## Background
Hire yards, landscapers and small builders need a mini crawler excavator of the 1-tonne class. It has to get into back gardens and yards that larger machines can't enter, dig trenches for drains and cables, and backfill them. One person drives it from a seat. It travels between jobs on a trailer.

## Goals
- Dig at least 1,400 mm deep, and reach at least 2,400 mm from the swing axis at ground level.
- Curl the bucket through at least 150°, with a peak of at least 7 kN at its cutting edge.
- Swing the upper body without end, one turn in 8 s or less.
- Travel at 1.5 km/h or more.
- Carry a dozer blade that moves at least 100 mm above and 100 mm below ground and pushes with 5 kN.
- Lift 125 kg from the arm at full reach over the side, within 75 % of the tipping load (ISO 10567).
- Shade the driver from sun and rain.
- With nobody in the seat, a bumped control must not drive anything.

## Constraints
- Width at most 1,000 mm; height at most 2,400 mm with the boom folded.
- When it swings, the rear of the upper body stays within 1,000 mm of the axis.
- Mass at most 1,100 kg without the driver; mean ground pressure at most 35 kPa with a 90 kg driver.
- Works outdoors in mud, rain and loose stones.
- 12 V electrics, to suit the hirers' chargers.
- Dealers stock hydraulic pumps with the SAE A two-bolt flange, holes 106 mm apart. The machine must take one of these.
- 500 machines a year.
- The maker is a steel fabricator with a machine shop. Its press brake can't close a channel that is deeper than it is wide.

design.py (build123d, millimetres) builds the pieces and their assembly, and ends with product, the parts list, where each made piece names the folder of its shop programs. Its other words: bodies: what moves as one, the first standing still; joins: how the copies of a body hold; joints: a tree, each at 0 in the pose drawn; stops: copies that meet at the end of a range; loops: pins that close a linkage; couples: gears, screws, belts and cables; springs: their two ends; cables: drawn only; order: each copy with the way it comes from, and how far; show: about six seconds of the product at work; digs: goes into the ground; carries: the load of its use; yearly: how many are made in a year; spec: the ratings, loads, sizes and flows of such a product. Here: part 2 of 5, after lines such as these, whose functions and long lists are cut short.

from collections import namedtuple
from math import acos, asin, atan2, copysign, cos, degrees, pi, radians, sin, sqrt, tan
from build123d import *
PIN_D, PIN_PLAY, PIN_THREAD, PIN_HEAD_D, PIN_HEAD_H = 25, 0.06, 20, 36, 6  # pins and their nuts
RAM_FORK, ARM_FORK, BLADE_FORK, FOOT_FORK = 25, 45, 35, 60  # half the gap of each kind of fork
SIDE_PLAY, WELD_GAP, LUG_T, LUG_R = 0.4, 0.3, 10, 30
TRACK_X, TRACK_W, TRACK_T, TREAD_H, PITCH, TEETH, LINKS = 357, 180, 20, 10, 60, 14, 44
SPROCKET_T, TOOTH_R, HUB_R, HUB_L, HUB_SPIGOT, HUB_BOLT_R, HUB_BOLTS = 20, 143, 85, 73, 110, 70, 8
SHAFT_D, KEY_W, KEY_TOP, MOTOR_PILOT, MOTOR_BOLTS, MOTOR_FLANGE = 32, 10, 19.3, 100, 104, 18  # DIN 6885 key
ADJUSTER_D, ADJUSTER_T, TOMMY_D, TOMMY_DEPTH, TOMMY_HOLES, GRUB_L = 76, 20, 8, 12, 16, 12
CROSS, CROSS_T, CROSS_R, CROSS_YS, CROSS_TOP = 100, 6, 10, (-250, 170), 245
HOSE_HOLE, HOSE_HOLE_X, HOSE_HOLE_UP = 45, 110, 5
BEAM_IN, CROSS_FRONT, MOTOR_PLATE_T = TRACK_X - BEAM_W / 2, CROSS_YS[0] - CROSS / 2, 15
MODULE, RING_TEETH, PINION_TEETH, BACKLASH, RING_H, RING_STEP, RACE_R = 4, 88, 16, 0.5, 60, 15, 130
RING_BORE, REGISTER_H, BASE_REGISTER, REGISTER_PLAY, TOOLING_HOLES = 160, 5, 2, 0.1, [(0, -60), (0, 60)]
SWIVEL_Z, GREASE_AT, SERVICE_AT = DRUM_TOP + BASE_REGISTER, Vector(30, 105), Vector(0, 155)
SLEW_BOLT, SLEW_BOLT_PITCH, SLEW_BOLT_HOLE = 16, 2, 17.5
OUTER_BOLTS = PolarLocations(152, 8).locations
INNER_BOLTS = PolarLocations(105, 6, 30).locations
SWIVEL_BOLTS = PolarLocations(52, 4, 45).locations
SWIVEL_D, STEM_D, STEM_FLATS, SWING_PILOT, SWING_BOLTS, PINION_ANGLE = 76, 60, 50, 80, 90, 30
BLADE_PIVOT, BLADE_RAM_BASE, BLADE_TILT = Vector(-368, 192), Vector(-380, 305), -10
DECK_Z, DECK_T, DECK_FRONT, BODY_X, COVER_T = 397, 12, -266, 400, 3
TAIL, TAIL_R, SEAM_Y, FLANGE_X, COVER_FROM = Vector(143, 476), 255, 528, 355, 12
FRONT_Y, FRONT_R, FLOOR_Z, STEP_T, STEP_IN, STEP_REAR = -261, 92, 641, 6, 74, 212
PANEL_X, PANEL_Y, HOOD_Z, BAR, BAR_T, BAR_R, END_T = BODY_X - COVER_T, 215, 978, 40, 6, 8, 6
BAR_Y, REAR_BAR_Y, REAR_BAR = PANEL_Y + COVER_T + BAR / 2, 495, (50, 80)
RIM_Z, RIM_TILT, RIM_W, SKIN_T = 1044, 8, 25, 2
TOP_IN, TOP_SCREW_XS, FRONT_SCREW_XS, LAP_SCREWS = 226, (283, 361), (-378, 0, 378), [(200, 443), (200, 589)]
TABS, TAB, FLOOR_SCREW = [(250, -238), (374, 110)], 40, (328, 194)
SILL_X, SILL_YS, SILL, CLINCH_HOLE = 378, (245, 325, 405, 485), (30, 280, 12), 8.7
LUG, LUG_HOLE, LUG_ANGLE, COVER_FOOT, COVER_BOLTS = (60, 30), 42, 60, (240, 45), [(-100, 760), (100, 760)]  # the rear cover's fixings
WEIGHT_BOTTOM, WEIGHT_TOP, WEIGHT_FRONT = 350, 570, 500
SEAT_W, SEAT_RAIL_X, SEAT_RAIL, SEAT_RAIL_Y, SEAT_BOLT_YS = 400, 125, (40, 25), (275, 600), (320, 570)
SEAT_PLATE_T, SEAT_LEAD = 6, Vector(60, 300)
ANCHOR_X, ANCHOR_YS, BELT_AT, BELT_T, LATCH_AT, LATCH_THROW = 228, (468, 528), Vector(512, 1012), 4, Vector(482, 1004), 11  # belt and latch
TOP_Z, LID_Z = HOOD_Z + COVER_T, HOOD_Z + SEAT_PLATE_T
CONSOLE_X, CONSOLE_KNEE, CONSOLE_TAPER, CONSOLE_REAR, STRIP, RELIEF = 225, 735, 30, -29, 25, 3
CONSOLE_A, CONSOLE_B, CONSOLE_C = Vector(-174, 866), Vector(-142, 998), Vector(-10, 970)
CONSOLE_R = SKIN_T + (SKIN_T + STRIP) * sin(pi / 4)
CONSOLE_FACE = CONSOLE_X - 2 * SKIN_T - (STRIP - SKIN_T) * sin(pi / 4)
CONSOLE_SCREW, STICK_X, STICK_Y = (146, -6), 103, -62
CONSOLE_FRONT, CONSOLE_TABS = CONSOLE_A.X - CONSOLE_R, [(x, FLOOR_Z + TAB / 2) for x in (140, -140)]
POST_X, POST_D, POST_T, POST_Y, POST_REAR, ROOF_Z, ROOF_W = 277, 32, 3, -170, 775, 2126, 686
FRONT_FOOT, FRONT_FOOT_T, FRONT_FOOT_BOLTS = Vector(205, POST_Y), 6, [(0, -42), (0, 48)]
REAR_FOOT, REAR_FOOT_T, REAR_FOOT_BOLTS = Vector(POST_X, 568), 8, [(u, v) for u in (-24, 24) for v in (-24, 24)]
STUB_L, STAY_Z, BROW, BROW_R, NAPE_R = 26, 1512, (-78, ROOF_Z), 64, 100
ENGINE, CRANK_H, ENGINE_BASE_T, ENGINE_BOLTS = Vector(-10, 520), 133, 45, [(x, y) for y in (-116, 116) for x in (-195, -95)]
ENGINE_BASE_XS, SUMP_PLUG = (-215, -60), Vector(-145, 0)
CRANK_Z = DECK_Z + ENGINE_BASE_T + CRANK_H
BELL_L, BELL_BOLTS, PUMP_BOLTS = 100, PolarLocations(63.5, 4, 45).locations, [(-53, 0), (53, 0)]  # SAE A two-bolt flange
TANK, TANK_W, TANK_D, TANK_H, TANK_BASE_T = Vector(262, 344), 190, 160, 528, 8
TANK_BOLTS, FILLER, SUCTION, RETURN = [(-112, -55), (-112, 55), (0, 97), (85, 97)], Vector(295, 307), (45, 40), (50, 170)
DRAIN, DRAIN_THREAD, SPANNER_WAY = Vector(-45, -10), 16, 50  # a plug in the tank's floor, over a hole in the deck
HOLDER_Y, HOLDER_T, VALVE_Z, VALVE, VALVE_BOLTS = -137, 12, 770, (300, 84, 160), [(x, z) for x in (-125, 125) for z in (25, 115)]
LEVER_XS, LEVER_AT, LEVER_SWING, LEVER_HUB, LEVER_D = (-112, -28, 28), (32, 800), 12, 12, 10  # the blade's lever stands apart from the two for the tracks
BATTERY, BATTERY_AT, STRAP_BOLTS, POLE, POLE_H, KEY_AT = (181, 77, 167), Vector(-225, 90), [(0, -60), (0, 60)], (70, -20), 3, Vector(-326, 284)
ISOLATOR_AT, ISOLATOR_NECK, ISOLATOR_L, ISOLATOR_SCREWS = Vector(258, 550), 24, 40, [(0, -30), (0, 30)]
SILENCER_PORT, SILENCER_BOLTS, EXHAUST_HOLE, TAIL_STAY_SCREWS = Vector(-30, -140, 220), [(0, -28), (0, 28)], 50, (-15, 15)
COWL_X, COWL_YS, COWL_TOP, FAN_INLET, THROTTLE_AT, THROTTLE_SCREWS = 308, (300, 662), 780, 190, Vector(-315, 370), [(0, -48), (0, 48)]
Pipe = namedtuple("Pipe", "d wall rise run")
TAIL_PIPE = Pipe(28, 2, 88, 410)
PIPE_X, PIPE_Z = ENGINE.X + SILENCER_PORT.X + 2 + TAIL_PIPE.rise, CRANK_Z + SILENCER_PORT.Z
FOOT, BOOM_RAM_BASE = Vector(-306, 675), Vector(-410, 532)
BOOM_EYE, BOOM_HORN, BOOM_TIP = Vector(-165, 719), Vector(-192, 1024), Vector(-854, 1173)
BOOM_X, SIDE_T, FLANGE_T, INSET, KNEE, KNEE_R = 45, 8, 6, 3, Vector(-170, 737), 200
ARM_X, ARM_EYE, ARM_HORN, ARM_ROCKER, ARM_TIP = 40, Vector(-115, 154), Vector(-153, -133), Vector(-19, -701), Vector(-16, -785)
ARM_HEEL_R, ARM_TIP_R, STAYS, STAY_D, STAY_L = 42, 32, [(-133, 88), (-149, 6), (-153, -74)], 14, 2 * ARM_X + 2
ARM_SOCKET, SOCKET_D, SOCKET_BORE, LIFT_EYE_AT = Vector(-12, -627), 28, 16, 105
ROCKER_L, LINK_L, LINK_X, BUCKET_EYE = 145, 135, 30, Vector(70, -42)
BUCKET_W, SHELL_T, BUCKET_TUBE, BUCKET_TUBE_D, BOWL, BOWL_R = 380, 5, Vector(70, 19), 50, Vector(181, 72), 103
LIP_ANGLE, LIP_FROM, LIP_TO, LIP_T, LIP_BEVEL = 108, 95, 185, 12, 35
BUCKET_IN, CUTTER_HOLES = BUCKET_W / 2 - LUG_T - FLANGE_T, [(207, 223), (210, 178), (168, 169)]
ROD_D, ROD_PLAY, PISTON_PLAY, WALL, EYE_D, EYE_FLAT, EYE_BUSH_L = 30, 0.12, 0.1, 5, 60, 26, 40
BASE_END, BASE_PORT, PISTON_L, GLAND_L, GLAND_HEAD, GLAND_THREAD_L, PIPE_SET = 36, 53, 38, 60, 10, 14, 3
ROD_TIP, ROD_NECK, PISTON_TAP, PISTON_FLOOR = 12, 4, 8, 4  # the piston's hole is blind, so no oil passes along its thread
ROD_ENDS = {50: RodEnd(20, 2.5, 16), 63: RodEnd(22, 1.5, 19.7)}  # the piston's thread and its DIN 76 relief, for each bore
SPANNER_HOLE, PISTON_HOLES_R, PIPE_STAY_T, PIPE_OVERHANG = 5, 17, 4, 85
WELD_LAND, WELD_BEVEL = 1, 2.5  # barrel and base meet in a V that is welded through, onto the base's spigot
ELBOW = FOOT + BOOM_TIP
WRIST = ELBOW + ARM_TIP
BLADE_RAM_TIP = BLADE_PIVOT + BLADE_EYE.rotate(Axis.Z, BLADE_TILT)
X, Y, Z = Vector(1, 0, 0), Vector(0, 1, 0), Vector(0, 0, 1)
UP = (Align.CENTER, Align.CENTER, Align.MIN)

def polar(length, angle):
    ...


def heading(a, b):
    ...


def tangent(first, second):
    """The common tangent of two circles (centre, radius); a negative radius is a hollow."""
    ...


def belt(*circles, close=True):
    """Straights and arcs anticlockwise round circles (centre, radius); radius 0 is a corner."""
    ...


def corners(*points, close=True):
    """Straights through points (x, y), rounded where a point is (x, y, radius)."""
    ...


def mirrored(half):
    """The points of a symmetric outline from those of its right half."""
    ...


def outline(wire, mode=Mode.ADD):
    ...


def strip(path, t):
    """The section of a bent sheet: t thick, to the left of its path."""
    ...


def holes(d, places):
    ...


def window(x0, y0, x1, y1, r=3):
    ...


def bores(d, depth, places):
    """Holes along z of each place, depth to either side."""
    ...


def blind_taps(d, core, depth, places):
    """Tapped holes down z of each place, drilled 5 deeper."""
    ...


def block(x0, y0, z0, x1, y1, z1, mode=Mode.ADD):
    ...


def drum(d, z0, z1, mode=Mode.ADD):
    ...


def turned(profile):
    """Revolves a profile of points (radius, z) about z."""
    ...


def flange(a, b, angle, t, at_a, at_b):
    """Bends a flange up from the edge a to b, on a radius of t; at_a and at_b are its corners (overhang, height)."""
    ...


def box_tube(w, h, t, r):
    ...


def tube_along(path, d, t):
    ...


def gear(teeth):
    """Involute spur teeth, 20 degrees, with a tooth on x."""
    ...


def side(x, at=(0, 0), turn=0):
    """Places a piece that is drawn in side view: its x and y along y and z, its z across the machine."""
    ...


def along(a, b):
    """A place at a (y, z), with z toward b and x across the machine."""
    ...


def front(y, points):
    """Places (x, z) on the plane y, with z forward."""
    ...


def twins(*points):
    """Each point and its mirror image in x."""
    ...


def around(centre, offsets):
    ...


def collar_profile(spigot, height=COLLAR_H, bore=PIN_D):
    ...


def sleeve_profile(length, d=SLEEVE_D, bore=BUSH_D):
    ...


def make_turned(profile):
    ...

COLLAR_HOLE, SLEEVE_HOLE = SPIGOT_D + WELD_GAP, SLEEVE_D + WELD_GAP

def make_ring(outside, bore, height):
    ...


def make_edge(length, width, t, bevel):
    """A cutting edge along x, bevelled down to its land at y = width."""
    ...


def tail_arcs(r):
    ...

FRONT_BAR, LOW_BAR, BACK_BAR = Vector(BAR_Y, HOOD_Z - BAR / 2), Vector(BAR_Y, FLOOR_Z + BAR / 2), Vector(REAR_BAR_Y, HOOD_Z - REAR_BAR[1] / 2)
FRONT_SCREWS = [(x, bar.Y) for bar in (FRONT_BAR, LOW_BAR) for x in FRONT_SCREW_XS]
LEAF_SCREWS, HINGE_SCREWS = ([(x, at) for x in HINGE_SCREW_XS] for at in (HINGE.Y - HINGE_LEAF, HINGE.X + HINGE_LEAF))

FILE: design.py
def make_air_cowl():  # parts the fan's inlet from the hot air in the hood
    (near, far), low, leg = COWL_YS, DECK_Z + SKIN_T, PANEL_X - COWL_X - 2 * SKIN_T
    sill, seam = -SILL[2] - 6, SEAM_Y - 3 * COVER_T - far
    with BuildPart() as part:
        with BuildSketch():
            outline(corners((near, low), (far, low), (far, COWL_TOP), (near, COWL_TOP)))
            holes(FAN_INLET, [(ENGINE.Y, CRANK_Z)])
        extrude(amount=SKIN_T)
        flange((near, COWL_TOP - 4), (near, low), 90, SKIN_T, [(0, leg)], [(0, 46), (sill, 46), (sill, leg)])
        flange((far - 4, COWL_TOP), (near + 4, COWL_TOP), 90, SKIN_T, [(0, 4), (-44, 40), (seam + 4, 40), (seam + 4, leg)], [(0, leg)])
        mirror(about=Plane.XY, mode=Mode.REPLACE)
    return part.part


RIM = Plane((0, SEAM_Y, RIM_Z), X, Z.rotate(Axis.X, RIM_TILT))
TAIL_Y, LUG_ROOT = TAIL.Y + TAIL_R, TAIL + polar(sqrt((TAIL_R - SKIN_T)**2 - (LUG[1] / 2)**2), LUG_ANGLE)

LUG_SCREW = LUG_ROOT - polar(LUG_HOLE, LUG_ANGLE)


def make_rear_cover():
    """Ends above the counterweight, and draws straight back once its four screws are out."""
    mouth = Vector(PIPE_X, PIPE_Z)
    grille = [(x, 620 + 18 * k) for x in (-68, 68) for k in range(19)]
    with BuildPart() as part:
        with BuildLine(mode=Mode.PRIVATE) as path:
            CenterArc(TAIL, TAIL_R, COVER_FROM, 90 - COVER_FROM)
            Line((TAIL.X, TAIL_Y), (-TAIL.X, TAIL_Y))
            CenterArc((-TAIL.X, TAIL.Y), TAIL_R, 90, 90 - COVER_FROM)
        with BuildSketch(Plane.XY.offset(WEIGHT_TOP + 2)):
            strip(path.wire(), SKIN_T)
        extrude(amount=RIM_Z)
        split(bisect_by=RIM, keep=Keep.BOTTOM)
        with BuildSketch(Plane.XZ.offset(-TAIL_Y)):  # hot air and the tail pipe leave here
            with Locations(*[p for p in grille if (Vector(p) - mouth).length > 42]):
                SlotOverall(110, 10)
            with Locations(mouth):
                Circle(EXHAUST_HOLE / 2)
        extrude(amount=SKIN_T, mode=Mode.SUBTRACT)
    return part.part


def make_cover_foot():
    x, y = COVER_FOOT[0] / 2, TAIL_Y + COVER_FOOT[1]
    with BuildPart() as part:
        with BuildSketch():
            outline(corners(*mirrored([(x, TAIL_Y), (x, y, 10)])))
            holes(10, COVER_BOLTS)
        extrude(amount=SIDE_T)
    return part.part


def make_rim():
    with BuildPart() as part:
        with BuildSketch(), Locations((0, TAIL.Y - SEAM_Y + 1)):
            SlotCenterToCenter(2 * TAIL.X, 2 * TAIL_R)
            SlotCenterToCenter(2 * TAIL.X, 2 * (TAIL_R - RIM_W), mode=Mode.SUBTRACT)
        extrude(amount=COVER_T)
        split(bisect_by=Plane.XZ.offset(-1), keep=Keep.BOTTOM)
    return part.part


def make_front_panel():
    with BuildPart() as part:
        with BuildSketch():
            outline(corners(*mirrored([(PANEL_X - 1, FLOOR_Z + COVER_T), (PANEL_X - 1, HOOD_Z)])))
            holes(7, LEAF_SCREWS)
            with Locations(*around(Vector(0, -4), FRONT_SCREWS)):
                SlotOverall(18, 7, rotation=90, mode=Mode.SUBTRACT)
        extrude(amount=COVER_T)
    return part.part


def make_floor_plate():
    with BuildPart() as part:
        with BuildSketch():
            outline(corners(*mirrored([(170, 16), (170, -2), (228, -2), (228, -94), (391, -94, 3), (391, PANEL_Y - 1)])))
            holes(7, twins(FLOOR_SCREW))
        extrude(amount=COVER_T)
    return part.part


def make_top_cover(left):
    x = PANEL_X - 1
    with BuildPart() as part:
        with BuildSketch():
            outline(belt(*tail_arcs(TAIL_R - SKIN_T - 1), *[((way * x, PANEL_Y), 0) for way in (-1, 1)]))
            split(bisect_by=Plane.YZ.offset(TOP_IN))
            holes(7, [(u, BAR_Y) for u in TOP_SCREW_XS])
            holes(9, around(REAR_FOOT, REAR_FOOT_BOLTS))
            holes(10, [LUG_SCREW])
            window(TOP_IN - 10, ANCHOR_YS[0] - 6, ANCHOR_X + LUG_T + 6, ANCHOR_YS[1] + 6)
            if left:
                holes(74, [FILLER])
                holes(8, [(254, 425), (305, 424)])
                window(318, 398, 354, 452)
            else:
                holes(PIN_THREAD + 0.5, [(-KEY_AT.X, KEY_AT.Y)])
                window(350, 346, 372, 392)
                window(301, 332, 329, 408)
                holes(7, around(Vector(-THROTTLE_AT.X, THROTTLE_AT.Y), THROTTLE_SCREWS))
        extrude(amount=COVER_T / 2, both=True)
    return part.part


def make_seat_plate():
    with BuildPart() as part:
        with BuildSketch():
            outline(corners(*mirrored([(TOP_IN - 2, PANEL_Y), (TOP_IN - 2, 695, 30)])))
            holes(6, HINGE_SCREWS)
            holes(HOSE_HOLE, [SEAT_LEAD])
            holes(9, twins(*[(SEAT_RAIL_X, y) for y in SEAT_BOLT_YS]))
        extrude(amount=SEAT_PLATE_T)
    return part.part


def make_seat_rail():
    with BuildPart() as part:
        with BuildSketch(Plane.XZ.offset(-SEAT_RAIL_Y[1])):
            Rectangle(*SEAT_RAIL)
        extrude(amount=SEAT_RAIL_Y[1] - SEAT_RAIL_Y[0])
        bores(9, SEAT_RAIL[1], [(0, y) for y in SEAT_BOLT_YS])
    return part.part


def make_crossbar(size, front_taps=(), top_taps=(), reliefs=()):
    with BuildPart() as part:
        with BuildSketch(Plane.YZ):
            box_tube(*size, BAR_T, BAR_R)
        extrude(amount=PANEL_X - END_T, both=True)
        bores(6, BAR_T + 2, front(-size[0] / 2, front_taps) + [Pos(x, y, size[1] / 2) for x, y in top_taps])
        if reliefs:  # under the tips of the hinges' screws
            bores(9, BAR_T + 2, [Pos(x, y, size[1] / 2) for x, y in reliefs])
    return part.part


LOW_BAR_TAPS = [(x, 0) for x in FRONT_SCREW_XS]
FRONT_BAR_HOLES = (LOW_BAR_TAPS + [(x, z - FRONT_BAR.Y) for x, z in LEAF_SCREWS], twins(*[(x, 0) for x in TOP_SCREW_XS]),
                   [(x, y - BAR_Y) for x, y in HINGE_SCREWS])
REAR_BAR_TAPS = [(PIPE_X, z) for z in TAIL_STAY_SCREWS]


def make_bar_end(size, taps):
    with BuildPart() as part:
        with BuildSketch():
            RectangleRounded(*size, 4)
            holes(6, taps)
        extrude(amount=END_T)
    return part.part


def make_canopy_ear():
    back = REAR_BAR_Y + REAR_BAR[0] / 2 - REAR_FOOT.Y
    with BuildPart() as part:
        with BuildSketch():
            outline(belt(((0, 0), 46), ((-62, back), 0), ((62, back), 0)))
            holes(8, REAR_FOOT_BOLTS)
        extrude(amount=-LUG_T)
    return part.part


def make_belt_anchor():  # stands on the rear crossbar, so the belt pulls on the frame and not on the seat's lid
    with BuildPart() as part:
        with BuildSketch():
            outline(belt(((ANCHOR_YS[0], HOOD_Z), 0), ((ANCHOR_YS[1], HOOD_Z), 0), (BELT_AT, 19), (LATCH_AT, 18)))
            holes(12, [BELT_AT, LATCH_AT])
        extrude(amount=LUG_T)
    return part.part


def make_latch_keeper():
    with BuildPart() as part:
        with BuildSketch():
            outline(belt(((-15, LID_Z - LATCH_AT.Y), 0), ((15, LID_Z - LATCH_AT.Y), 0), ((0, 0), 12)))
            holes(8, [(0, 0)])
        extrude(amount=END_T)
    return part.part


# ---------------------------------------------------------------- console
CONSOLE_UP = (CONSOLE_B - CONSOLE_C).normalized()
CONSOLE_JOINT = tangent((CONSOLE_C, CONSOLE_R), (CONSOLE_B, CONSOLE_R))[0] + CONSOLE_UP * 12

CONSOLE_NOSE = [((CONSOLE_REAR + 6, 918), -6), (CONSOLE_C, CONSOLE_R), (CONSOLE_JOINT, 0)]


def console_taper(z):
    """Half the console's inside width at a height below its knee."""
    return CONSOLE_X - SKIN_T - (CONSOLE_KNEE - 0.5 - z) * tan(radians(CONSOLE_TAPER))


def make_console_front():
    x = CONSOLE_FACE
    top = Plane(CONSOLE_JOINT, Z, CONSOLE_UP.rotate(Axis.Z, -90))
    with BuildPart() as part:
        with BuildSketch():
            strip(belt((CONSOLE_JOINT, 0), (CONSOLE_B, CONSOLE_R), (CONSOLE_A, CONSOLE_R), ((CONSOLE_FRONT, FLOOR_Z), 0), close=False), SKIN_T)
        extrude(amount=x, both=True)
        with BuildSketch(Plane.ZY):
            for way in (1, -1):
                outline(corners(*[(way * u, z) for u, z in [(console_taper(FLOOR_Z), FLOOR_Z), (x + 20, FLOOR_Z), (console_taper(CONSOLE_KNEE), CONSOLE_KNEE)]]))
        extrude(amount=300, mode=Mode.SUBTRACT)
        with BuildSketch(top):
            with Locations(*twins((STICK_X, STICK_Y - CONSOLE_JOINT.X))):
                RectangleRounded(95, 56, 3)
            with Locations(*twins(*[(u, v) for u in (50, 150) for v in (-100, -8)])):
                Circle(2.5)
        extrude(amount=-SKIN_T, mode=Mode.SUBTRACT)
        bores(9, SKIN_T + 1, [Plane((CONSOLE_FRONT, z, u), z_dir=X).location for u, z in CONSOLE_TABS])
    return part.part


def make_console_back():
    sole = FLOOR_Z + SKIN_T
    with BuildPart() as part:
        with BuildSketch():
            strip(belt(((12, sole), 0), ((CONSOLE_REAR + SKIN_T, sole + SKIN_T), -SKIN_T), *CONSOLE_NOSE, close=False), SKIN_T)
        extrude(amount=CONSOLE_X, both=True)
        with BuildSketch(Plane.ZY):
            x = CONSOLE_X - SKIN_T
            edge = mirrored([(166, 600), (166, 655), (console_taper(655), 655), (x, CONSOLE_KNEE), (x, 1050)])
            outline(corners(*edge, (LEVER_XS[0] - 14, 600), (LEVER_XS[0] - 14, 850, 10), (80, 850, 10), (80, 600)))  # the levers' opening
        extrude(amount=100, both=True, mode=Mode.INTERSECT)
        bores(7, SKIN_T, [Plane((y, sole, x), z_dir=Y).location for x, y in twins(CONSOLE_SCREW)])
    return part.part

def make_console_side(left):
    toe, heel, notch = Vector(CONSOLE_A.X, CONSOLE_KNEE), Vector(CONSOLE_REAR, CONSOLE_KNEE), CONSOLE_C + CONSOLE_UP * 12
    drop = (CONSOLE_KNEE - FLOOR_Z - 2 * SKIN_T * sin(radians(CONSOLE_TAPER))) / cos(radians(CONSOLE_TAPER))
    square, mitre, reach = [(0, STRIP)], [(12 + RELIEF, 18), (7 + RELIEF, STRIP)], CONSOLE_R - SKIN_T
    butt, slope = [(RELIEF, 4), (1.5 + RELIEF, STRIP)], (CONSOLE_A - CONSOLE_B).normalized()
    with BuildPart() as part:
        with BuildSketch():
            outline(belt((toe, 0), (heel, 0), *CONSOLE_NOSE, (notch, 0), (CONSOLE_B, 0), (CONSOLE_A, 0)))
        extrude(amount=SKIN_T)
        flange(notch + CONSOLE_UP * 3, CONSOLE_B - CONSOLE_UP * RELIEF, 45, SKIN_T, square, mitre)
        flange(CONSOLE_B + slope * RELIEF, CONSOLE_A - slope * RELIEF, 45, SKIN_T, mitre, butt)
        flange(CONSOLE_A - Y * RELIEF, toe + Y * RELIEF, 45, SKIN_T, butt, [(28 + RELIEF, STRIP)])
        flange(toe + X * RELIEF, heel, CONSOLE_TAPER, SKIN_T, [(reach + RELIEF, 38), (reach + RELIEF, drop)], [(0, drop)])
        if left:
            mirror(about=Plane.XY, mode=Mode.REPLACE)
    return part.part


# ---------------------------------------------------------------- canopy
STUB_FOOT = Vector(FRONT_FOOT.X, POST_Y, FLOOR_Z + FRONT_FOOT_T)
POST_BENDS = [BROW_R, NAPE_R, BROW_R, NAPE_R, NAPE_R, NAPE_R]
BROW_FOOT = (POST_Y, 1825)


def post_corners(way):
    """The corners of a side frame's centre line, from its front foot over the roof to its rear foot."""
    start = STUB_FOOT + (X + Z).normalized() * STUB_L
    plane = [(POST_Y, STUB_FOOT.Z + POST_X - STUB_FOOT.X), BROW_FOOT, BROW, (POST_REAR, ROOF_Z), (POST_REAR, 1472),
             (REAR_FOOT.Y, 1045), (REAR_FOOT.Y, TOP_Z + REAR_FOOT_T)]
    return [Vector(way * start.X, start.Y, start.Z)] + [Vector(way * POST_X, y, z) for y, z in plane]


def make_canopy_frame(way):
    with BuildPart() as part:
        with BuildLine() as path:
            FilletPolyline(post_corners(way), radius=POST_BENDS)
        tube_along(path.wire(), POST_D, POST_T)
    return part.part


def make_stub():
    with BuildPart() as part:
        drum(POST_D, -POST_D, STUB_L)
        drum(POST_D - 2 * POST_T, -POST_D, STUB_L, Mode.SUBTRACT)
        split(bisect_by=Plane((0, 0, 0), z_dir=Z - X))
    return part.part


def make_canopy_stay():
    with BuildPart() as part:
        with BuildSketch(Plane.YZ):
            Circle(POST_D / 2)
            holes(POST_D - 2 * POST_T, [(0, 0)])
        extrude(amount=POST_X - POST_D / 4, both=True)
        bores(POST_D, POST_D, twins((POST_X, 0)))
    return part.part


def make_roof():
    brow = corners(BROW_FOOT, (*BROW, BROW_R), (POST_REAR, ROOF_Z), close=False).edges().filter_by(GeomType.CIRCLE)[0].arc_center
    lift, slope = POST_D / 2 + SKIN_T, heading(Vector(BROW_FOOT), Vector(BROW))
    peak = brow + polar(BROW_R + lift, slope + 90) - polar(40, slope)
    with BuildPart() as part:
        with BuildSketch():
            nape = Vector(POST_REAR - NAPE_R, ROOF_Z - NAPE_R)
            strip(belt((nape + Vector(NAPE_R + lift, -5), 0), (nape, NAPE_R + lift), (brow, BROW_R + lift), (peak, 0), close=False), SKIN_T)
        extrude(amount=ROOF_W / 2, both=True)
    return part.part


def make_front_foot():
    with BuildPart() as part:
        with BuildSketch():
            with Locations((0, 3)):
                SlotOverall(126, 58, rotation=90)
            holes(9, FRONT_FOOT_BOLTS + [(0, 0)])
        extrude(amount=FRONT_FOOT_T)
    return part.part


def make_rear_foot():
    with BuildPart() as part:
        with BuildSketch():
            Circle(47)
            holes(9, REAR_FOOT_BOLTS + [(0, 0)])
        extrude(amount=REAR_FOOT_T)
    return part.part


# ---------------------------------------------------------------- oil tank, battery strap and exhaust
TANK_Z, TANK_BOSS_H, TANK_THREAD, BARB_L, FILTER_L = DECK_Z + TANK_BASE_T, 18, 27, 30, 120  # ports M27 x 2, ISO 9974
TANK_BOSS = collar_profile(COVER_T, TANK_BOSS_H, TANK_THREAD)


def make_tank_shell():
    with BuildPart() as part:
        with BuildSketch():
            strip(corners(*mirrored([(TANK_W / 2, -TANK_D / 2), (TANK_W / 2, TANK_D / 2, 2 * COVER_T)]), close=False), COVER_T)
        extrude(amount=TANK_H)
        bores(COLLAR_HOLE, COVER_T, front(TANK_D / 2, [SUCTION]))
    return part.part


def make_tank_wall():
    with BuildPart() as part:
        with BuildSketch():
            outline(corners(*mirrored([(TANK_W / 2 - COVER_T, 0), (TANK_W / 2 - COVER_T, TANK_H)])))
            holes(COLLAR_HOLE, [RETURN])
        extrude(amount=COVER_T)
    return part.part


def make_tank_lid():
    with BuildPart() as part:
        with BuildSketch():
            outline(corners(*mirrored([(TANK_W / 2 - 1, 1 - TANK_D / 2), (TANK_W / 2 - 1, TANK_D / 2 - 1, 5)])))
            holes(COLLAR_HOLE, [FILLER - TANK])
        extrude(amount=COVER_T)
    return part.part


def make_tank_base():
    x, y = TANK_W / 2, TANK_D / 2
    with BuildPart() as part:
        with BuildSketch():
            outline(corners((-x - 32, -y - 4, 6), (x + 4, -y - 4, 6), (x + 4, y + 32, 6), (-x - 32, y + 32, 6)))
            holes(9, TANK_BOLTS)
            holes(DRAIN_THREAD, [DRAIN])
        extrude(amount=TANK_BASE_T)
    return part.part


STRAP_W, STRAP_R, STRAP_Y, PAD_T, PAD_SQUEEZE = 30, 1.5 * COVER_T, (BATTERY[1] + COVER_T) / 2 + 0.25, 8, 1.5
STRAP = [(0, y, z + COVER_T / 2) for y, z in mirrored([(STRAP_BOLTS[1][1] + 14, 0), (STRAP_Y, 0), (STRAP_Y, BATTERY[2] + PAD_T - PAD_SQUEEZE)])]


def make_battery_strap():
    with BuildPart() as part:
        with BuildLine() as path:
            FilletPolyline(STRAP, radius=STRAP_R)
        with BuildSketch(Plane(STRAP[0], X, Y)):
            Rectangle(STRAP_W, COVER_T)
        sweep(path=path.wire())
        bores(9, COVER_T, STRAP_BOLTS)
    return part.part


def make_pipe_flange():
    with BuildPart() as part:
        with BuildSketch():
            outline(belt((SILENCER_BOLTS[0], 13), ((0, 0), 24), (SILENCER_BOLTS[1], 13), ((0, 0), 24)))
            holes(TAIL_PIPE.d + WELD_GAP, [(0, 0)])
            holes(9, SILENCER_BOLTS)
        extrude(amount=SIDE_T)
    return part.part


def make_tail_stay():  # hangs the tail pipe from the rear crossbar, and flexes as it grows
    bar = BACK_BAR.Y - PIPE_Z
    with BuildPart() as part:
        with BuildSketch():
            outline(belt(((0, 0), 22), ((0, bar + TAIL_STAY_SCREWS[1]), 13)))
            holes(TAIL_PIPE.d + WELD_GAP, [(0, 0)])
            holes(7, [(0, bar + z) for z in TAIL_STAY_SCREWS])
        extrude(amount=COVER_T)
    return part.part


# ---------------------------------------------------------------- boom
BOOM_TOP, BOOM_CHIN = Vector(-765, 1180), Vector(-794, 1087)


def make_boom_side():
    with BuildPart() as part:
        with BuildSketch():
            outline(belt(((0, 0), 40), (KNEE, KNEE_R), ((-50, 973), -60), (BOOM_HORN, LUG_R), ((-257, 1017), -30), (BOOM_TOP, 0),
                         (BOOM_CHIN, 0), ((-202, 784), -20), (BOOM_EYE, LUG_R), ((-124, 636), -25)))
            holes(SLEEVE_HOLE, [(0, 0)])
            holes(COLLAR_HOLE, [BOOM_EYE, BOOM_HORN])
            holes(8, [(-366, 957), (-224, 950), (-31, 813), (-57, 791), (-17, 383), (10, 681)])
            holes(18, [(1, 71), (-164, 985)])
        extrude(amount=SIDE_T)
    return part.part


BOOM_HEEL = ((0, 0), SLEEVE_HOLE / 2 + FLANGE_T)  # back and belly are welded to the foot's sleeve, and close the box there
BOOM_BACK = (BOOM_HEEL, (KNEE, KNEE_R - INSET), (BOOM_TOP - Y * INSET, 0))
BOOM_BELLY = ((BOOM_CHIN + Vector(4, 2), 0), ((-182, 708), -80 - INSET), BOOM_HEEL)
HOSE_EXIT, HOSE_CLIP = along(*tangent(*BOOM_BACK[1:])) * Pos(Z=45) * Rot(X=-90), (22, -485)
HOSE_ENTRY = along(*tangent(*BOOM_BACK[:2])) * Pos(Z=200) * Rot(X=-90)
BOOM_DRAIN = along(*tangent(*BOOM_BELLY[1:])[::-1]) * Pos(Z=25) * Rot(X=90)


def make_boom_back():
    with BuildPart() as part:
        with BuildSketch():
            strip(belt(*BOOM_BACK, close=False), FLANGE_T)
        extrude(amount=BOOM_X - SIDE_T, both=True)
        bores(HOSE_HOLE, 2 * FLANGE_T, [side(0).inverse() * place for place in (HOSE_ENTRY, HOSE_EXIT)])
        bores(8, 2 * FLANGE_T, [side(0).inverse() * HOSE_EXIT * Pos(p) for p in twins(HOSE_CLIP)])
    return part.part


def make_boom_belly():
    with BuildPart() as part:
        with BuildSketch():
            strip(belt(*BOOM_BELLY, close=False), FLANGE_T)
        extrude(amount=BOOM_X - SIDE_T, both=True)
        bores(8, FLANGE_T + 1, [side(0).inverse() * BOOM_DRAIN])  # lets rain out
    return part.part


def make_boom_cheek():
    with BuildPart() as part:
        with BuildSketch():
            outline(belt((BOOM_TIP, LUG_R + 2), ((-806, 1140), 40), ((-716, 1064), 7), ((-748, 1121), -14), ((-688, 1135), 7), ((-800, 1130), 56)))
            holes(COLLAR_HOLE, [BOOM_TIP])
        extrude(amount=LUG_T)
    return part.part


# ---------------------------------------------------------------- arm
ARM_BACK, ARM_BACK_RUN = tangent((ARM_TIP, ARM_TIP_R - INSET), ((0, 0), ARM_HEEL_R - INSET)), (10, 730)


def make_arm_side():
    with BuildPart() as part:
        with BuildSketch():
            outline(belt(((0, 0), ARM_HEEL_R), ((-40, 105), -38), (ARM_EYE, LUG_R), ((316, -70), 500), (ARM_HORN, LUG_R), ((-122, -185), -18),
                         (ARM_TIP, ARM_TIP_R)))
            holes(SLEEVE_HOLE, [(0, 0), ARM_ROCKER, ARM_TIP])
            holes(COLLAR_HOLE, [ARM_EYE, ARM_HORN])
            holes(STAY_D + WELD_GAP, STAYS)
            holes(SOCKET_D + WELD_GAP, [ARM_SOCKET])
            holes(10, [(11, -229), (-75, -155), (-61, -349), (8, -385), (-21, -584)])
            with Locations((-42, -18), (-20, -85), (-74, -95)):
                SlotOverall(30, 8, rotation=78, mode=Mode.SUBTRACT)
        extrude(amount=SIDE_T)
    return part.part


def make_arm_front():
    with BuildPart() as part:
        with BuildSketch():
            strip(corners((-62, 40), (-101, -186, 60), (-47, -765), close=False), FLANGE_T)
        extrude(amount=ARM_X - SIDE_T, both=True)
    return part.part


def make_arm_back():
    with BuildPart() as part:
        block(SIDE_T - ARM_X, -FLANGE_T, ARM_BACK_RUN[0], ARM_X - SIDE_T, 0, ARM_BACK_RUN[1])
    return part.part


def make_arm_stay():
    with BuildPart() as part:
        Cylinder(STAY_D / 2, STAY_L)
    return part.part


def make_lifting_eye():
    with BuildPart() as part:
        with BuildSketch():
            outline(belt(((68, 5), 26), ((0, 35), 0), ((0, -50), 0)))
            holes(26, [(68, 5)])
        extrude(amount=LUG_T / 2, both=True)
    return part.part


# ---------------------------------------------------------------- linkage and bucket
ROCKER_PIN, LINK_PIN = ELBOW + ARM_ROCKER, WRIST + BUCKET_EYE
SPAN = (LINK_PIN - ROCKER_PIN).length
ROCKER_ANGLE = heading(ROCKER_PIN, LINK_PIN) - degrees(acos((ROCKER_L**2 + SPAN**2 - LINK_L**2) / (2 * ROCKER_L * SPAN)))
KNUCKLE = ROCKER_PIN + polar(ROCKER_L, ROCKER_ANGLE)


def make_link_plate(length, r, waist, hole):
    """A curved link: its hollow edge passes waist from the line of its pins, to clear the arm's tip."""
    with BuildPart() as part:
        with BuildSketch():
            outline(belt(((0, 0), r), ((length / 2, 78), 120), ((length, 0), r), ((length / 2, waist + 70), -70)))
            holes(hole, [(0, 0), (length, 0)])
        extrude(amount=LUG_T)
    return part.part


ROCKER, LINK = (ROCKER_L, LUG_R, 6, COLLAR_HOLE), (LINK_L, LUG_R + 2, 10, SLEEVE_HOLE)


def on_lip(distance):
    """A point on the lip's inner face, so far from where the bowl's curve begins."""
    return BOWL + polar(BOWL_R, LIP_ANGLE - 90) + polar(distance, LIP_ANGLE)


def shell_path():
    start, turn = tangent((BUCKET_TUBE, SHELL_T / 2), (BOWL, BOWL_R))
    return ((start + (turn - start).normalized() * BUCKET_TUBE_D / 2, 0), (BOWL, BOWL_R), (on_lip(LIP_FROM + 15), 0))


def make_bucket_shell():
    with BuildPart() as part:
        with BuildSketch():
            strip(belt(*shell_path(), close=False), SHELL_T)
        extrude(amount=BUCKET_IN, both=True)
    return part.part


def make_bucket_side():
    with BuildPart() as part:
        with BuildSketch():
            outline(belt((BUCKET_TUBE, BUCKET_TUBE_D / 2), (BOWL, BOWL_R), (on_lip(LIP_TO - 8), 0)))
            holes(12, CUTTER_HOLES)
        extrude(amount=FLANGE_T)
    return part.part


def make_side_bar():
    with BuildPart() as part:
        with BuildSketch():
            outline(belt((BUCKET_TUBE, BUCKET_TUBE_D / 2 + 3), (on_lip(LIP_FROM), 0), (on_lip(LIP_TO - 2), 0)))
            holes(12, CUTTER_HOLES)
        extrude(amount=LUG_T)
    return part.part


def make_bucket_lip():
    with BuildPart() as part:
        add(make_edge(BUCKET_W, LIP_TO - LIP_FROM, LIP_T, LIP_BEVEL))
        bores(13, LIP_T, [(x, y) for x in (-140, 0, 140) for y in (30, 62)])
    return part.part


def make_bucket_ear():
    with BuildPart() as part:
        with BuildSketch():
            outline(belt(((0, 0), LUG_R), (BUCKET_EYE, LUG_R), ((135, -36), 0), ((143, -10), 0), ((56, 27), 0)))
            outline(belt((BUCKET_TUBE, SHELL_T / 2), (BOWL, BOWL_R)), Mode.SUBTRACT)
            holes(BUCKET_TUBE_D, [BUCKET_TUBE])
            holes(COLLAR_HOLE, [(0, 0), BUCKET_EYE])
        extrude(amount=LUG_T)
    return part.part


# ---------------------------------------------------------------- cylinders
class Ram(namedtuple("Ram", "name base tip bore stroke out stop ports long short")):
    """A double-acting cylinder. out: how far it is extended as drawn; stop: where the piston bottoms; ports: angle and roll of each pipe."""
    place = property(lambda s: along(s.base, s.tip))
    length = property(lambda s: (s.tip - s.base).length)
    piston_at = property(lambda s: s.stop + s.out)
    gland_at = property(lambda s: s.stop + s.stroke + PISTON_L)
    seat = property(lambda s: s.bore + 2)  # of the gland; the piston's seal passes the port here untouched
    thread = property(lambda s: s.bore + 5)  # wide enough to let seal and O-ring pass
    rod_end = property(lambda s: ROD_ENDS[s.bore])
    rod_length = property(lambda s: s.length - EYE_FLAT - s.piston_at)
    port_places = property(lambda s: [Rot(Z=angle) * Pos(s.bore / 2 + WALL - PIPE_SET, 0, z) * Rot(X=roll)
                                      for (angle, roll), z in zip(s.ports, (s.gland_at + 10, BASE_PORT))])
    pipe_ends = property(lambda s: [s.place * p * Pos(pipe.rise, 0, pipe.run) for p, pipe in zip(s.port_places, (s.long, s.short))])


SHORT_PIPE = Pipe(12, 2, 36, 45)
BOOM_RAM = Ram("boom", BOOM_RAM_BASE, FOOT + BOOM_EYE, 63, 280, 280, 85, [(-38, 180), (-135, 0)], Pipe(20, 3, 42, 250), Pipe(20, 3, 42, 210))
ARM_RAM = Ram("arm", FOOT + BOOM_HORN, ELBOW + ARM_EYE, 50, 325, 325, 53, [(90, 180), (125, 180)], Pipe(12, 2, 30, 430), SHORT_PIPE)
BUCKET_RAM = Ram("bucket", ELBOW + ARM_HORN, KNUCKLE, 50, 215, 215, 107, [(-25, 180), (185, -130)], Pipe(12, 2, 36, 250), SHORT_PIPE)
BLADE_RAM = Ram("blade", BLADE_RAM_BASE, BLADE_RAM_TIP, 50, 85, 0, 53, [(180, 180), (180, -115)], Pipe(12, 2, 30, 75), SHORT_PIPE)  # the short pipe points down to its hose
RAMS = BOOM_RAM, ARM_RAM, BUCKET_RAM, BLADE_RAM
EYE = sleeve_profile(2 * (RAM_FORK - SIDE_PLAY), EYE_D)


def make_eye():
    with BuildPart() as part:
        turned(EYE)
        block(EYE_FLAT, -EYE_D, -EYE_D, EYE_D, EYE_D, EYE_D, Mode.SUBTRACT)
    return part.part

def base_profile(ram):
    r = ram.bore / 2
    return [(0, EYE_FLAT), (r + WALL - 3, EYE_FLAT), (r + WALL, EYE_FLAT + 3), (r + WALL, BASE_END - WELD_BEVEL), (r + WELD_LAND, BASE_END),
            (r - 0.1, BASE_END), (r - 0.1, BASE_END + 5), (r - 1, BASE_END + 6), (16, BASE_END + 6), (16, ram.stop - 1), (15, ram.stop), (0, ram.stop)]


def barrel_profile(ram):
    r, seat, end = ram.bore / 2, ram.seat / 2, ram.gland_at + GLAND_L - GLAND_HEAD
    relief = end - GLAND_THREAD_L - 3
    return [(r, BASE_END), (r + WELD_LAND, BASE_END), (r + WALL, BASE_END + WELD_BEVEL), (r + WALL, end), (ram.thread / 2, end),
            (ram.thread / 2, relief), (seat + 0.7, relief), (seat, relief - 2), (seat, ram.gland_at - 1), (r, ram.gland_at - 5)]


def make_barrel(ram):
    with BuildPart() as part:
        turned(barrel_profile(ram))
        bores(ram.long.d, 10, [place * Rot(Y=90) for place in ram.port_places])
    return part.part


def rod_profile(ram):
    r, thread, relief, neck = (ROD_D - ROD_PLAY) / 2, ram.rod_end.d / 2, ram.rod_end.neck / 2, PISTON_L - ROD_NECK
    return [(0, ROD_TIP), (thread - 2, ROD_TIP), (thread, ROD_TIP + 2), (thread, neck), (relief, neck), (relief, PISTON_L),
            (r - 1, PISTON_L), (r, PISTON_L + 3), (r, ram.rod_length - 2), (r - 2, ram.rod_length), (0, ram.rod_length)]


SEAL_H, SEAL_W, SEAL_GROOVE, SQUEEZE = 4, 6, 7, 0.7  # seals and wipers are drawn as plain rings
PISTON_SEAL_Z, ROD_SEAL_Z, WIPER_Z, O_RING_Z = (PISTON_L - SEAL_GROOVE) / 2, 38, GLAND_L - SEAL_W, 26
O_RING_GROOVE, O_RING_DEPTH, BACK_UP_T = 5.5, 2.4, 1.4  # a back-up ring lies on the O-ring's dry side


def groove(r, floor, z, width):
    return [(r, z), (floor, z), (floor, z + width), (r, z + width)]


def piston_profile(ram):
    r, thread, core = (ram.bore - PISTON_PLAY) / 2, ram.rod_end.d / 2, (ram.rod_end.d - ram.rod_end.pitch) / 2
    return [(0, 0), (r - 1, 0), (r, 1), *groove(r, ram.bore / 2 - SEAL_H, PISTON_SEAL_Z, SEAL_GROOVE), (r, PISTON_L - 1),
            (r - 1, PISTON_L), (thread, PISTON_L), (thread, PISTON_TAP), (core, PISTON_TAP), (core, PISTON_FLOOR), (0, PISTON_FLOOR)]

def gland_profile(ram):
    r, bore, head = (ram.seat - PISTON_PLAY) / 2, ROD_D / 2, GLAND_L - GLAND_HEAD
    thread, rim = ram.thread / 2, ram.bore / 2 + WALL
    seals = groove(bore, bore + SEAL_H, ROD_SEAL_Z, SEAL_GROOVE) + groove(bore, bore + SEAL_H, WIPER_Z, SEAL_W)[:3]
    return [(bore, 0), (20, 0), (20, 21), (r - 1, 21), (r, 23), *groove(r, ram.seat / 2 - O_RING_DEPTH, O_RING_Z - 2, O_RING_GROOVE),
            (r, head - GLAND_THREAD_L), (thread, head - GLAND_THREAD_L + 1), *groove(thread, r - 0.2, head - 3, 3)[:3], (rim, head),
            (rim, GLAND_L - 1), (rim - 1, GLAND_L), *seals[::-1]]


def make_screwed_end(profile, places):
    """A piston or gland, with two holes for a pin spanner."""
    with BuildPart() as part:
        turned(profile)
        blind_taps(SPANNER_HOLE, SPANNER_HOLE, 1, places)
    return part.part


def piston_holes():
    return [Pos(X=way * PISTON_HOLES_R) * Rot(X=180) for way in (1, -1)]


def gland_holes(ram):
    return [Pos(way * ram.bore / 2, 0, GLAND_L) for way in (1, -1)]


def make_pipe_stay():
    with BuildPart() as part:
        with BuildSketch():
            outline(corners((0, -12), (40, -12, 2), (40, 12, 2), (0, 12)))
            holes(ARM_RAM.bore + 2 * WALL, [(PIPE_SET - WALL - ARM_RAM.bore / 2, 0)])
            with Locations((ARM_RAM.long.rise + 10, 0)):
                SlotCenterToCenter(20, ARM_RAM.long.d + WELD_GAP, mode=Mode.SUBTRACT)
        extrude(amount=PIPE_STAY_T)
    return part.part


def make_pipe(pipe):
    with BuildPart() as part:
        with BuildLine() as path:
            FilletPolyline((0, 0, 0), (pipe.rise, 0, 0), (pipe.rise, 0, pipe.run), radius=1.5 * pipe.d)
        tube_along(path.wire(), pipe.d, pipe.wall)
    return part.part


# ---------------------------------------------------------------- bought parts
HEXAGONS = {8: (13, 5.3), 10: (16, 6.4), 12: (18, 7.5), 16: (24, 10)}


def make_bolt(d, length):
    with BuildPart() as part:
        with BuildSketch():
            RegularPolygon(HEXAGONS[d][0] / 2, 6, major_radius=False)
        extrude(amount=HEXAGONS[d][1])
        drum(d, -length, 0)
    return part.part


def make_button_screw(d, length):
    head = 0.875 * d
    with BuildPart() as part:
        turned([(0, -length), (d / 2, -length), (d / 2, 0), (head, 0), (head, 0.2 * d), (0.4 * d, 0.55 * d), (0, 0.55 * d)])
        with BuildSketch(Plane.XY.offset(0.55 * d)):
            RegularPolygon(d / 3, 6, major_radius=False)
        extrude(amount=-d / 3, mode=Mode.SUBTRACT)
    return part.part


def make_countersunk_screw(d, length):
    head = 1.12 * d
    with BuildPart() as part:
        turned([(0, -length), (d / 2, -length), (d / 2, d / 2 - head), (head, 0), (0, 0)])
        with BuildSketch():
            RegularPolygon(d / 3, 6, major_radius=False)
        extrude(amount=-d / 3, mode=Mode.SUBTRACT)
    return part.part


def make_set_screw():
    with BuildPart() as part:
        turned([(0, -GRUB_L), (2, -GRUB_L), (2, 1 - GRUB_L), (3, 1 - GRUB_L), (3, 0), (0, 0)])
        with BuildSketch():
            RegularPolygon(1.5, 6, major_radius=False)
        extrude(amount=-3.5, mode=Mode.SUBTRACT)
    return part.part


def make_nut(height, collar=0, flats=30, d=PIN_THREAD):
    with BuildPart() as part:
        with BuildSketch():
            RegularPolygon(flats / 2, 6, major_radius=False)
        extrude(amount=height)
        drum(0.9 * flats, 0, height + collar)
        bores(d, 30, [Pos()])
    return part.part


def make_hex_plug(flats, head, d, length, bore=0):
    """A drain plug, a grease nipple or the latch's body."""
    with BuildPart() as part:
        with BuildSketch():
            RegularPolygon(flats / 2, 6, major_radius=False)
        extrude(amount=head)
        drum(d, -length, 0)
        if bore:
            bores(bore, head + length, [Pos()])
    return part.part


def make_o_ring(bore):
    with BuildPart() as part:
        Torus(bore / 2 + 1.5, 1.5)
    return part.part


def make_back_up_ring(ram):
    return make_ring(ram.seat, ram.seat - 2 * O_RING_DEPTH, BACK_UP_T)


MOTOR_NOSE = TRACK_X - SPROCKET_T / 2 - BEAM_IN + MOTOR_PLATE_T


def make_motor(pilot, bolts, nose, reliefs=False):
    """An orbital motor's housing; z = 0 is its flange's seat."""
    with BuildPart() as part:
        with BuildSketch():
            RectangleRounded(bolts + 26, bolts + 26, 12)
            holes(13.5, GridLocations(bolts, bolts, 2, 2).locations)
        extrude(amount=-MOTOR_FLANGE)
        drum(pilot, 0, nose)
        drum(bolts + 4, -110, 0 - MOTOR_FLANGE)
        block(-35, -35, -160, 35, 35, -110)
        if reliefs:
            with Locations((0, -16, -135), (0, 16, -135)):
                Cylinder(11, 100, rotation=(0, 90, 0))
        drum(40.1, nose - 30, nose, Mode.SUBTRACT)
        drum(50, nose - 40.1, nose - 29.9, Mode.SUBTRACT)
    return part.part


def make_motor_shaft(pinion):
    """z = 0 is the end of the housing's nose."""
    with BuildPart() as part:
        drum(48, -40, -30)
        drum(40, -30, 13 if pinion else 4)
        if pinion:
            with BuildSketch(Plane.XY.offset(13)):
                gear(PINION_TEETH)
            extrude(amount=RING_H - 8)
        else:
            drum(SHAFT_D - 0.02, 4, HUB_L + 3)
            block(0, -KEY_W / 2, 12, KEY_TOP - 0.3, KEY_W / 2, HUB_L - 5)
            drum(PIN_THREAD, HUB_L, HUB_L + 33)
    return part.part


def make_slewing_ring(outer):
    race = RING_H / 2 + RING_STEP / 2
    with BuildPart() as part:
        with BuildSketch(Plane.XY if outer else Plane.XY.offset(RING_STEP)):
            if outer:
                gear(RING_TEETH)
            else:
                Circle(RACE_R - 0.1)
            holes(2 * RACE_R if outer else RING_BORE, [(0, 0)])
            holes(SLEW_BOLT_HOLE if outer else SLEW_BOLT, [RING_TURN.inverse() * p for p in OUTER_BOLTS] if outer else INNER_BOLTS)
        extrude(amount=RING_H)
        play = 0.05 * outer
        add(Pos(Z=race - 6 - play) * make_ring(2 * (RACE_R + 6 + play), 2 * RACE_R - 4, 12 + 2 * play), mode=Mode.SUBTRACT if outer else Mode.ADD)
        if not outer:
            bores(5, RING_H / 2, [Pos(GREASE_AT) * Pos(Z=RING_STEP + RING_H)])  # leads grease to the race
    return part.part


RING_TURN, STEM_TOP = Rot(Z=PINION_ANGLE + 180 / RING_TEETH), DECK_Z + 60 - SWIVEL_Z


def make_swivel(stem):
    with BuildPart() as part:
        if stem:
            drum(STEM_D, -70, STEM_TOP)
            block(-STEM_FLATS / 2, -STEM_D, -80, STEM_FLATS / 2, STEM_D, STEM_TOP, Mode.INTERSECT)
            drum(STEM_D, -70, 85)
            drum(STEM_D + 6, -70, -60)
        else:
            drum(SWIVEL_D, -90, 80)
            drum(124, 0, 8)
            bores(9, 10, SWIVEL_BOLTS)
            drum(STEM_D + 0.1, -70, 80, Mode.SUBTRACT)
            drum(STEM_D + 7, -70.1, -59.9, Mode.SUBTRACT)
    return part.part


CRANK, EXHAUST = Plane((ENGINE.X, ENGINE.Y, CRANK_Z), Y, X).location, Plane(SILENCER_PORT, Y, X).location


def make_engine():
    """Air-cooled single with its tank, silencer and starter; the origin is where the crankshaft leaves it."""
    with BuildPart() as part:
        block(-220, -100, -CRANK_H, 0, 100, 90)
        block(-215, -130, -CRANK_H, -70, 130, 15 - CRANK_H)
        with Locations(SUMP_PLUG):
            drum(20, -CRANK_H - 10, -CRANK_H)
        with Locations(side(0)):
            drum(240, -295, -220)
            with Locations(Rot(Z=155)):
                block(60, -60, -190, 240, 60, -50)
            with Locations((120, 50)):
                drum(64, -215, -90)
        block(-270, -60, 90, -20, 110, 300)
        block(-170, -220, 150, -30, -60, 290)
        bores(TAIL_PIPE.d - 2 * TAIL_PIPE.wall, 20, [EXHAUST])
        bores(8, 16, [EXHAUST * Pos(p) for p in SILENCER_BOLTS])
        bores(11, 20, [(x, y, -CRANK_H) for x, y in ENGINE_BOLTS])
        bores(8, 16, [side(0) * p for p in BELL_BOLTS])
        with Locations(side(0)):
            drum(25.1, -30, 0, Mode.SUBTRACT)
            drum(34, -40.1, -29.9, Mode.SUBTRACT)
    return part.part


def make_keyed_shaft(d, length, play=0.0):
    with BuildPart() as part:
        drum(d + 8, -40, -30)
        drum(d + play, -30, length)
        block(0, -3 - play, 15, d / 2 + 3 + play, 3 + play, length)
    return part.part


def make_coupling():
    with BuildPart() as part:
        drum(56, 20, BELL_L - 20)
        add([make_keyed_shaft(25, 45, 0.02), Pos(Z=BELL_L) * Rot(X=180) * make_keyed_shaft(19, 45, 0.02)], mode=Mode.SUBTRACT)
    return part.part


def make_bell_housing():
    with BuildPart() as part:
        turned([(40, 0), (76, 0), (76, 8), (48, 8), (48, BELL_L), (41.3, BELL_L)])
        with BuildSketch(Plane.XY.offset(BELL_L)):
            SlotOverall(132, 28)
            Circle(45, mode=Mode.SUBTRACT)
        extrude(amount=-24)
        bores(9, 10, BELL_BOLTS)
        bores(10, 24, [(*p, BELL_L) for p in PUMP_BOLTS])
    return part.part


def make_pump():
    with BuildPart() as part:
        with BuildSketch():
            outline(belt((PUMP_BOLTS[1], 12), ((0, 0), 47), (PUMP_BOLTS[0], 12), ((0, 0), 47)))
            holes(11, PUMP_BOLTS)
        extrude(amount=-14)
        block(-40, -47, -100, 40, 47, -14)
        drum(82.5, 0, 6)
        drum(19.1, -30, 6, Mode.SUBTRACT)
        drum(28, -40.1, -29.9, Mode.SUBTRACT)
    return part.part


LEVER_DEPTH = (LEVER_HUB + 0.1) * cos(radians(LEVER_SWING) + asin(LEVER_D / 2 / (LEVER_HUB + 0.1)))
VALVE_FRONT = HOLDER_Y + HOLDER_T
SOLENOID, SOLENOID_L = Vector(-130, VALVE_FRONT + VALVE[1] / 2, VALVE_Z), 50  # lets the pump's oil run to the tank unless the driver sits
PORT_RELIEFS = Pos(0, VALVE_FRONT + 20, VALVE_Z + VALVE[2]) * GridLocations(30, 0, 8, 1)  # let a cylinder give way when the others overload it
STICKS = [Vector(x, y, VALVE_Z + VALVE[2] - LEVER_DEPTH) for x, y in twins((STICK_X, STICK_Y))]
LEVERS = [Vector(x, *LEVER_AT) for x in LEVER_XS]


def make_valve():
    with BuildPart() as part:
        block(-VALVE[0] / 2, VALVE_FRONT, VALVE_Z, VALVE[0] / 2, VALVE_FRONT + VALVE[1], VALVE_Z + VALVE[2])
        for x, y, z in LEVERS:  # the spools' lever boxes
            block(x - 11, VALVE_FRONT + VALVE[1], z - 22, x + 11, y + 18, z + LEVER_DEPTH)
        with Locations(SOLENOID):
            drum(40, -SOLENOID_L, 0)
        with Locations(*PORT_RELIEFS):
            drum(20, 0, 30)
        bores(8, 18, front(VALVE_FRONT, around(Vector(0, VALVE_Z), VALVE_BOLTS)))
        with Locations(*STICKS):
            Sphere(LEVER_HUB + 0.1, mode=Mode.SUBTRACT)
        bores(2 * LEVER_HUB + 0.2, 7.1, [Pos(p) * Rot(Y=90) for p in LEVERS])
    return part.part


def make_joystick():
    with BuildPart() as part:
        Sphere(LEVER_HUB)
        turned([(0, 0), (LEVER_D / 2, 0), (LEVER_D / 2, 100), (13, 105), (15, 170, 10), (0, 170)])
    return part.part


def make_lever():
    with BuildPart() as part:
        Cylinder(LEVER_HUB, 14, rotation=(0, 90, 0))
        drum(LEVER_D, 0, 110)
        with Locations((0, 0, 110)):
            Sphere(14)
    return part.part


POLES, FUSE_L = [Pos(x, y, BATTERY[2] + POLE_H) for x, y in twins(POLE)], 58


def make_battery():
    with BuildPart() as part:
        Box(*BATTERY, align=UP)
        fillet(part.edges().group_by(Axis.Z)[-1], 5)
        with Locations(*twins(POLE)):
            drum(16, BATTERY[2] - 1, BATTERY[2] + POLE_H)
        bores(6, 12, POLES)
    return part.part


def make_fuse_block():
    with BuildPart() as part:
        block(-10, -10, 0, 10, 12, 3)
        block(-15, 12, 0, 15, FUSE_L, 22)
        bores(6.4, 3, [Pos()])
    return part.part


ISOLATOR_STUDS = [Pos(x, 0, -ISOLATOR_L - 15) for x in (-12, 12)]


def make_isolator():  # drawn switched on, in one piece with its key
    """The battery's main switch. z = 0 is the side panel's inner face."""
    with BuildPart() as part:
        with BuildSketch():
            outline(belt((ISOLATOR_SCREWS[0], 9), ((0, 0), 22), (ISOLATOR_SCREWS[1], 9), ((0, 0), 22)))
            holes(6, ISOLATOR_SCREWS)
        extrude(amount=-10)
        drum(42, -ISOLATOR_L, 0)
        drum(ISOLATOR_NECK, 0, 12)
        block(-3, -11, 12, 3, 11, 32)
        with Locations(*ISOLATOR_STUDS):
            drum(8, 0, 15)
    return part.part


def make_battery_pad():
    with BuildPart() as part:
        Box(STRAP_W, 60, PAD_T, align=UP)
    return part.part


def make_plug(head, height, d, length):  # filler cap and key switch, both drawn fixed and in one piece
    with BuildPart() as part:
        turned([(0, -length), (d / 2, -length), (d / 2, 0), (head / 2, 0), (head / 2, height, 2), (0, height)])
    return part.part


def make_adaptor(d, z0, z1):
    """A hose barb that screws into a tank boss, with a strainer or filter from z0 to z1, whose gauze is left out."""
    with BuildPart() as part:
        add(make_hex_plug(32, 8, TANK_THREAD, 16))
        drum(d, z0, z1)
        drum(20, 0, max(z1, 0) + BARB_L)
        bores(16, 200, [Pos()])
    return part.part


def make_grommet():
    r, wall = HOSE_HOLE / 2, CROSS_T / 2
    return make_turned([(r - 4, -wall - 2), (r + 2, -wall - 2), (r + 2, -wall), (r, -wall), (r, wall), (r + 4, wall), (r + 4, wall + 3), (r - 4, wall + 3)])


def make_clinch_nut():
    return make_turned([(3, -0.9), (CLINCH_HOLE / 2, -0.9), (CLINCH_HOLE / 2, 0), (5.5, 0), (5.5, 4), (3, 4)])


SERVICE_PLUG = [(0, -10), (HOSE_HOLE / 2 + 0.3, -10), (HOSE_HOLE / 2 + 0.3, 0), (27, 0), (27, 3), (0, 3)]
LATCH_L, LATCH_NOSE = 20, 13
LATCH_BOLT = [(0, -LUG_T - LATCH_NOSE), (2, -LUG_T - LATCH_NOSE), (3, 2 - LUG_T - LATCH_NOSE), (3, 0), (4.5, 0), (4.5, 3), (3, 3), (3, LATCH_L),
              (10, LATCH_L), (10, LATCH_L + 15, 3), (0, LATCH_L + 15)]


def make_latch_body():
    with BuildPart() as part:
        add(make_hex_plug(14, LATCH_L, 12, LUG_T, 6.1))
        drum(9.2, -1, 3 + LATCH_THROW, Mode.SUBTRACT)
    return part.part
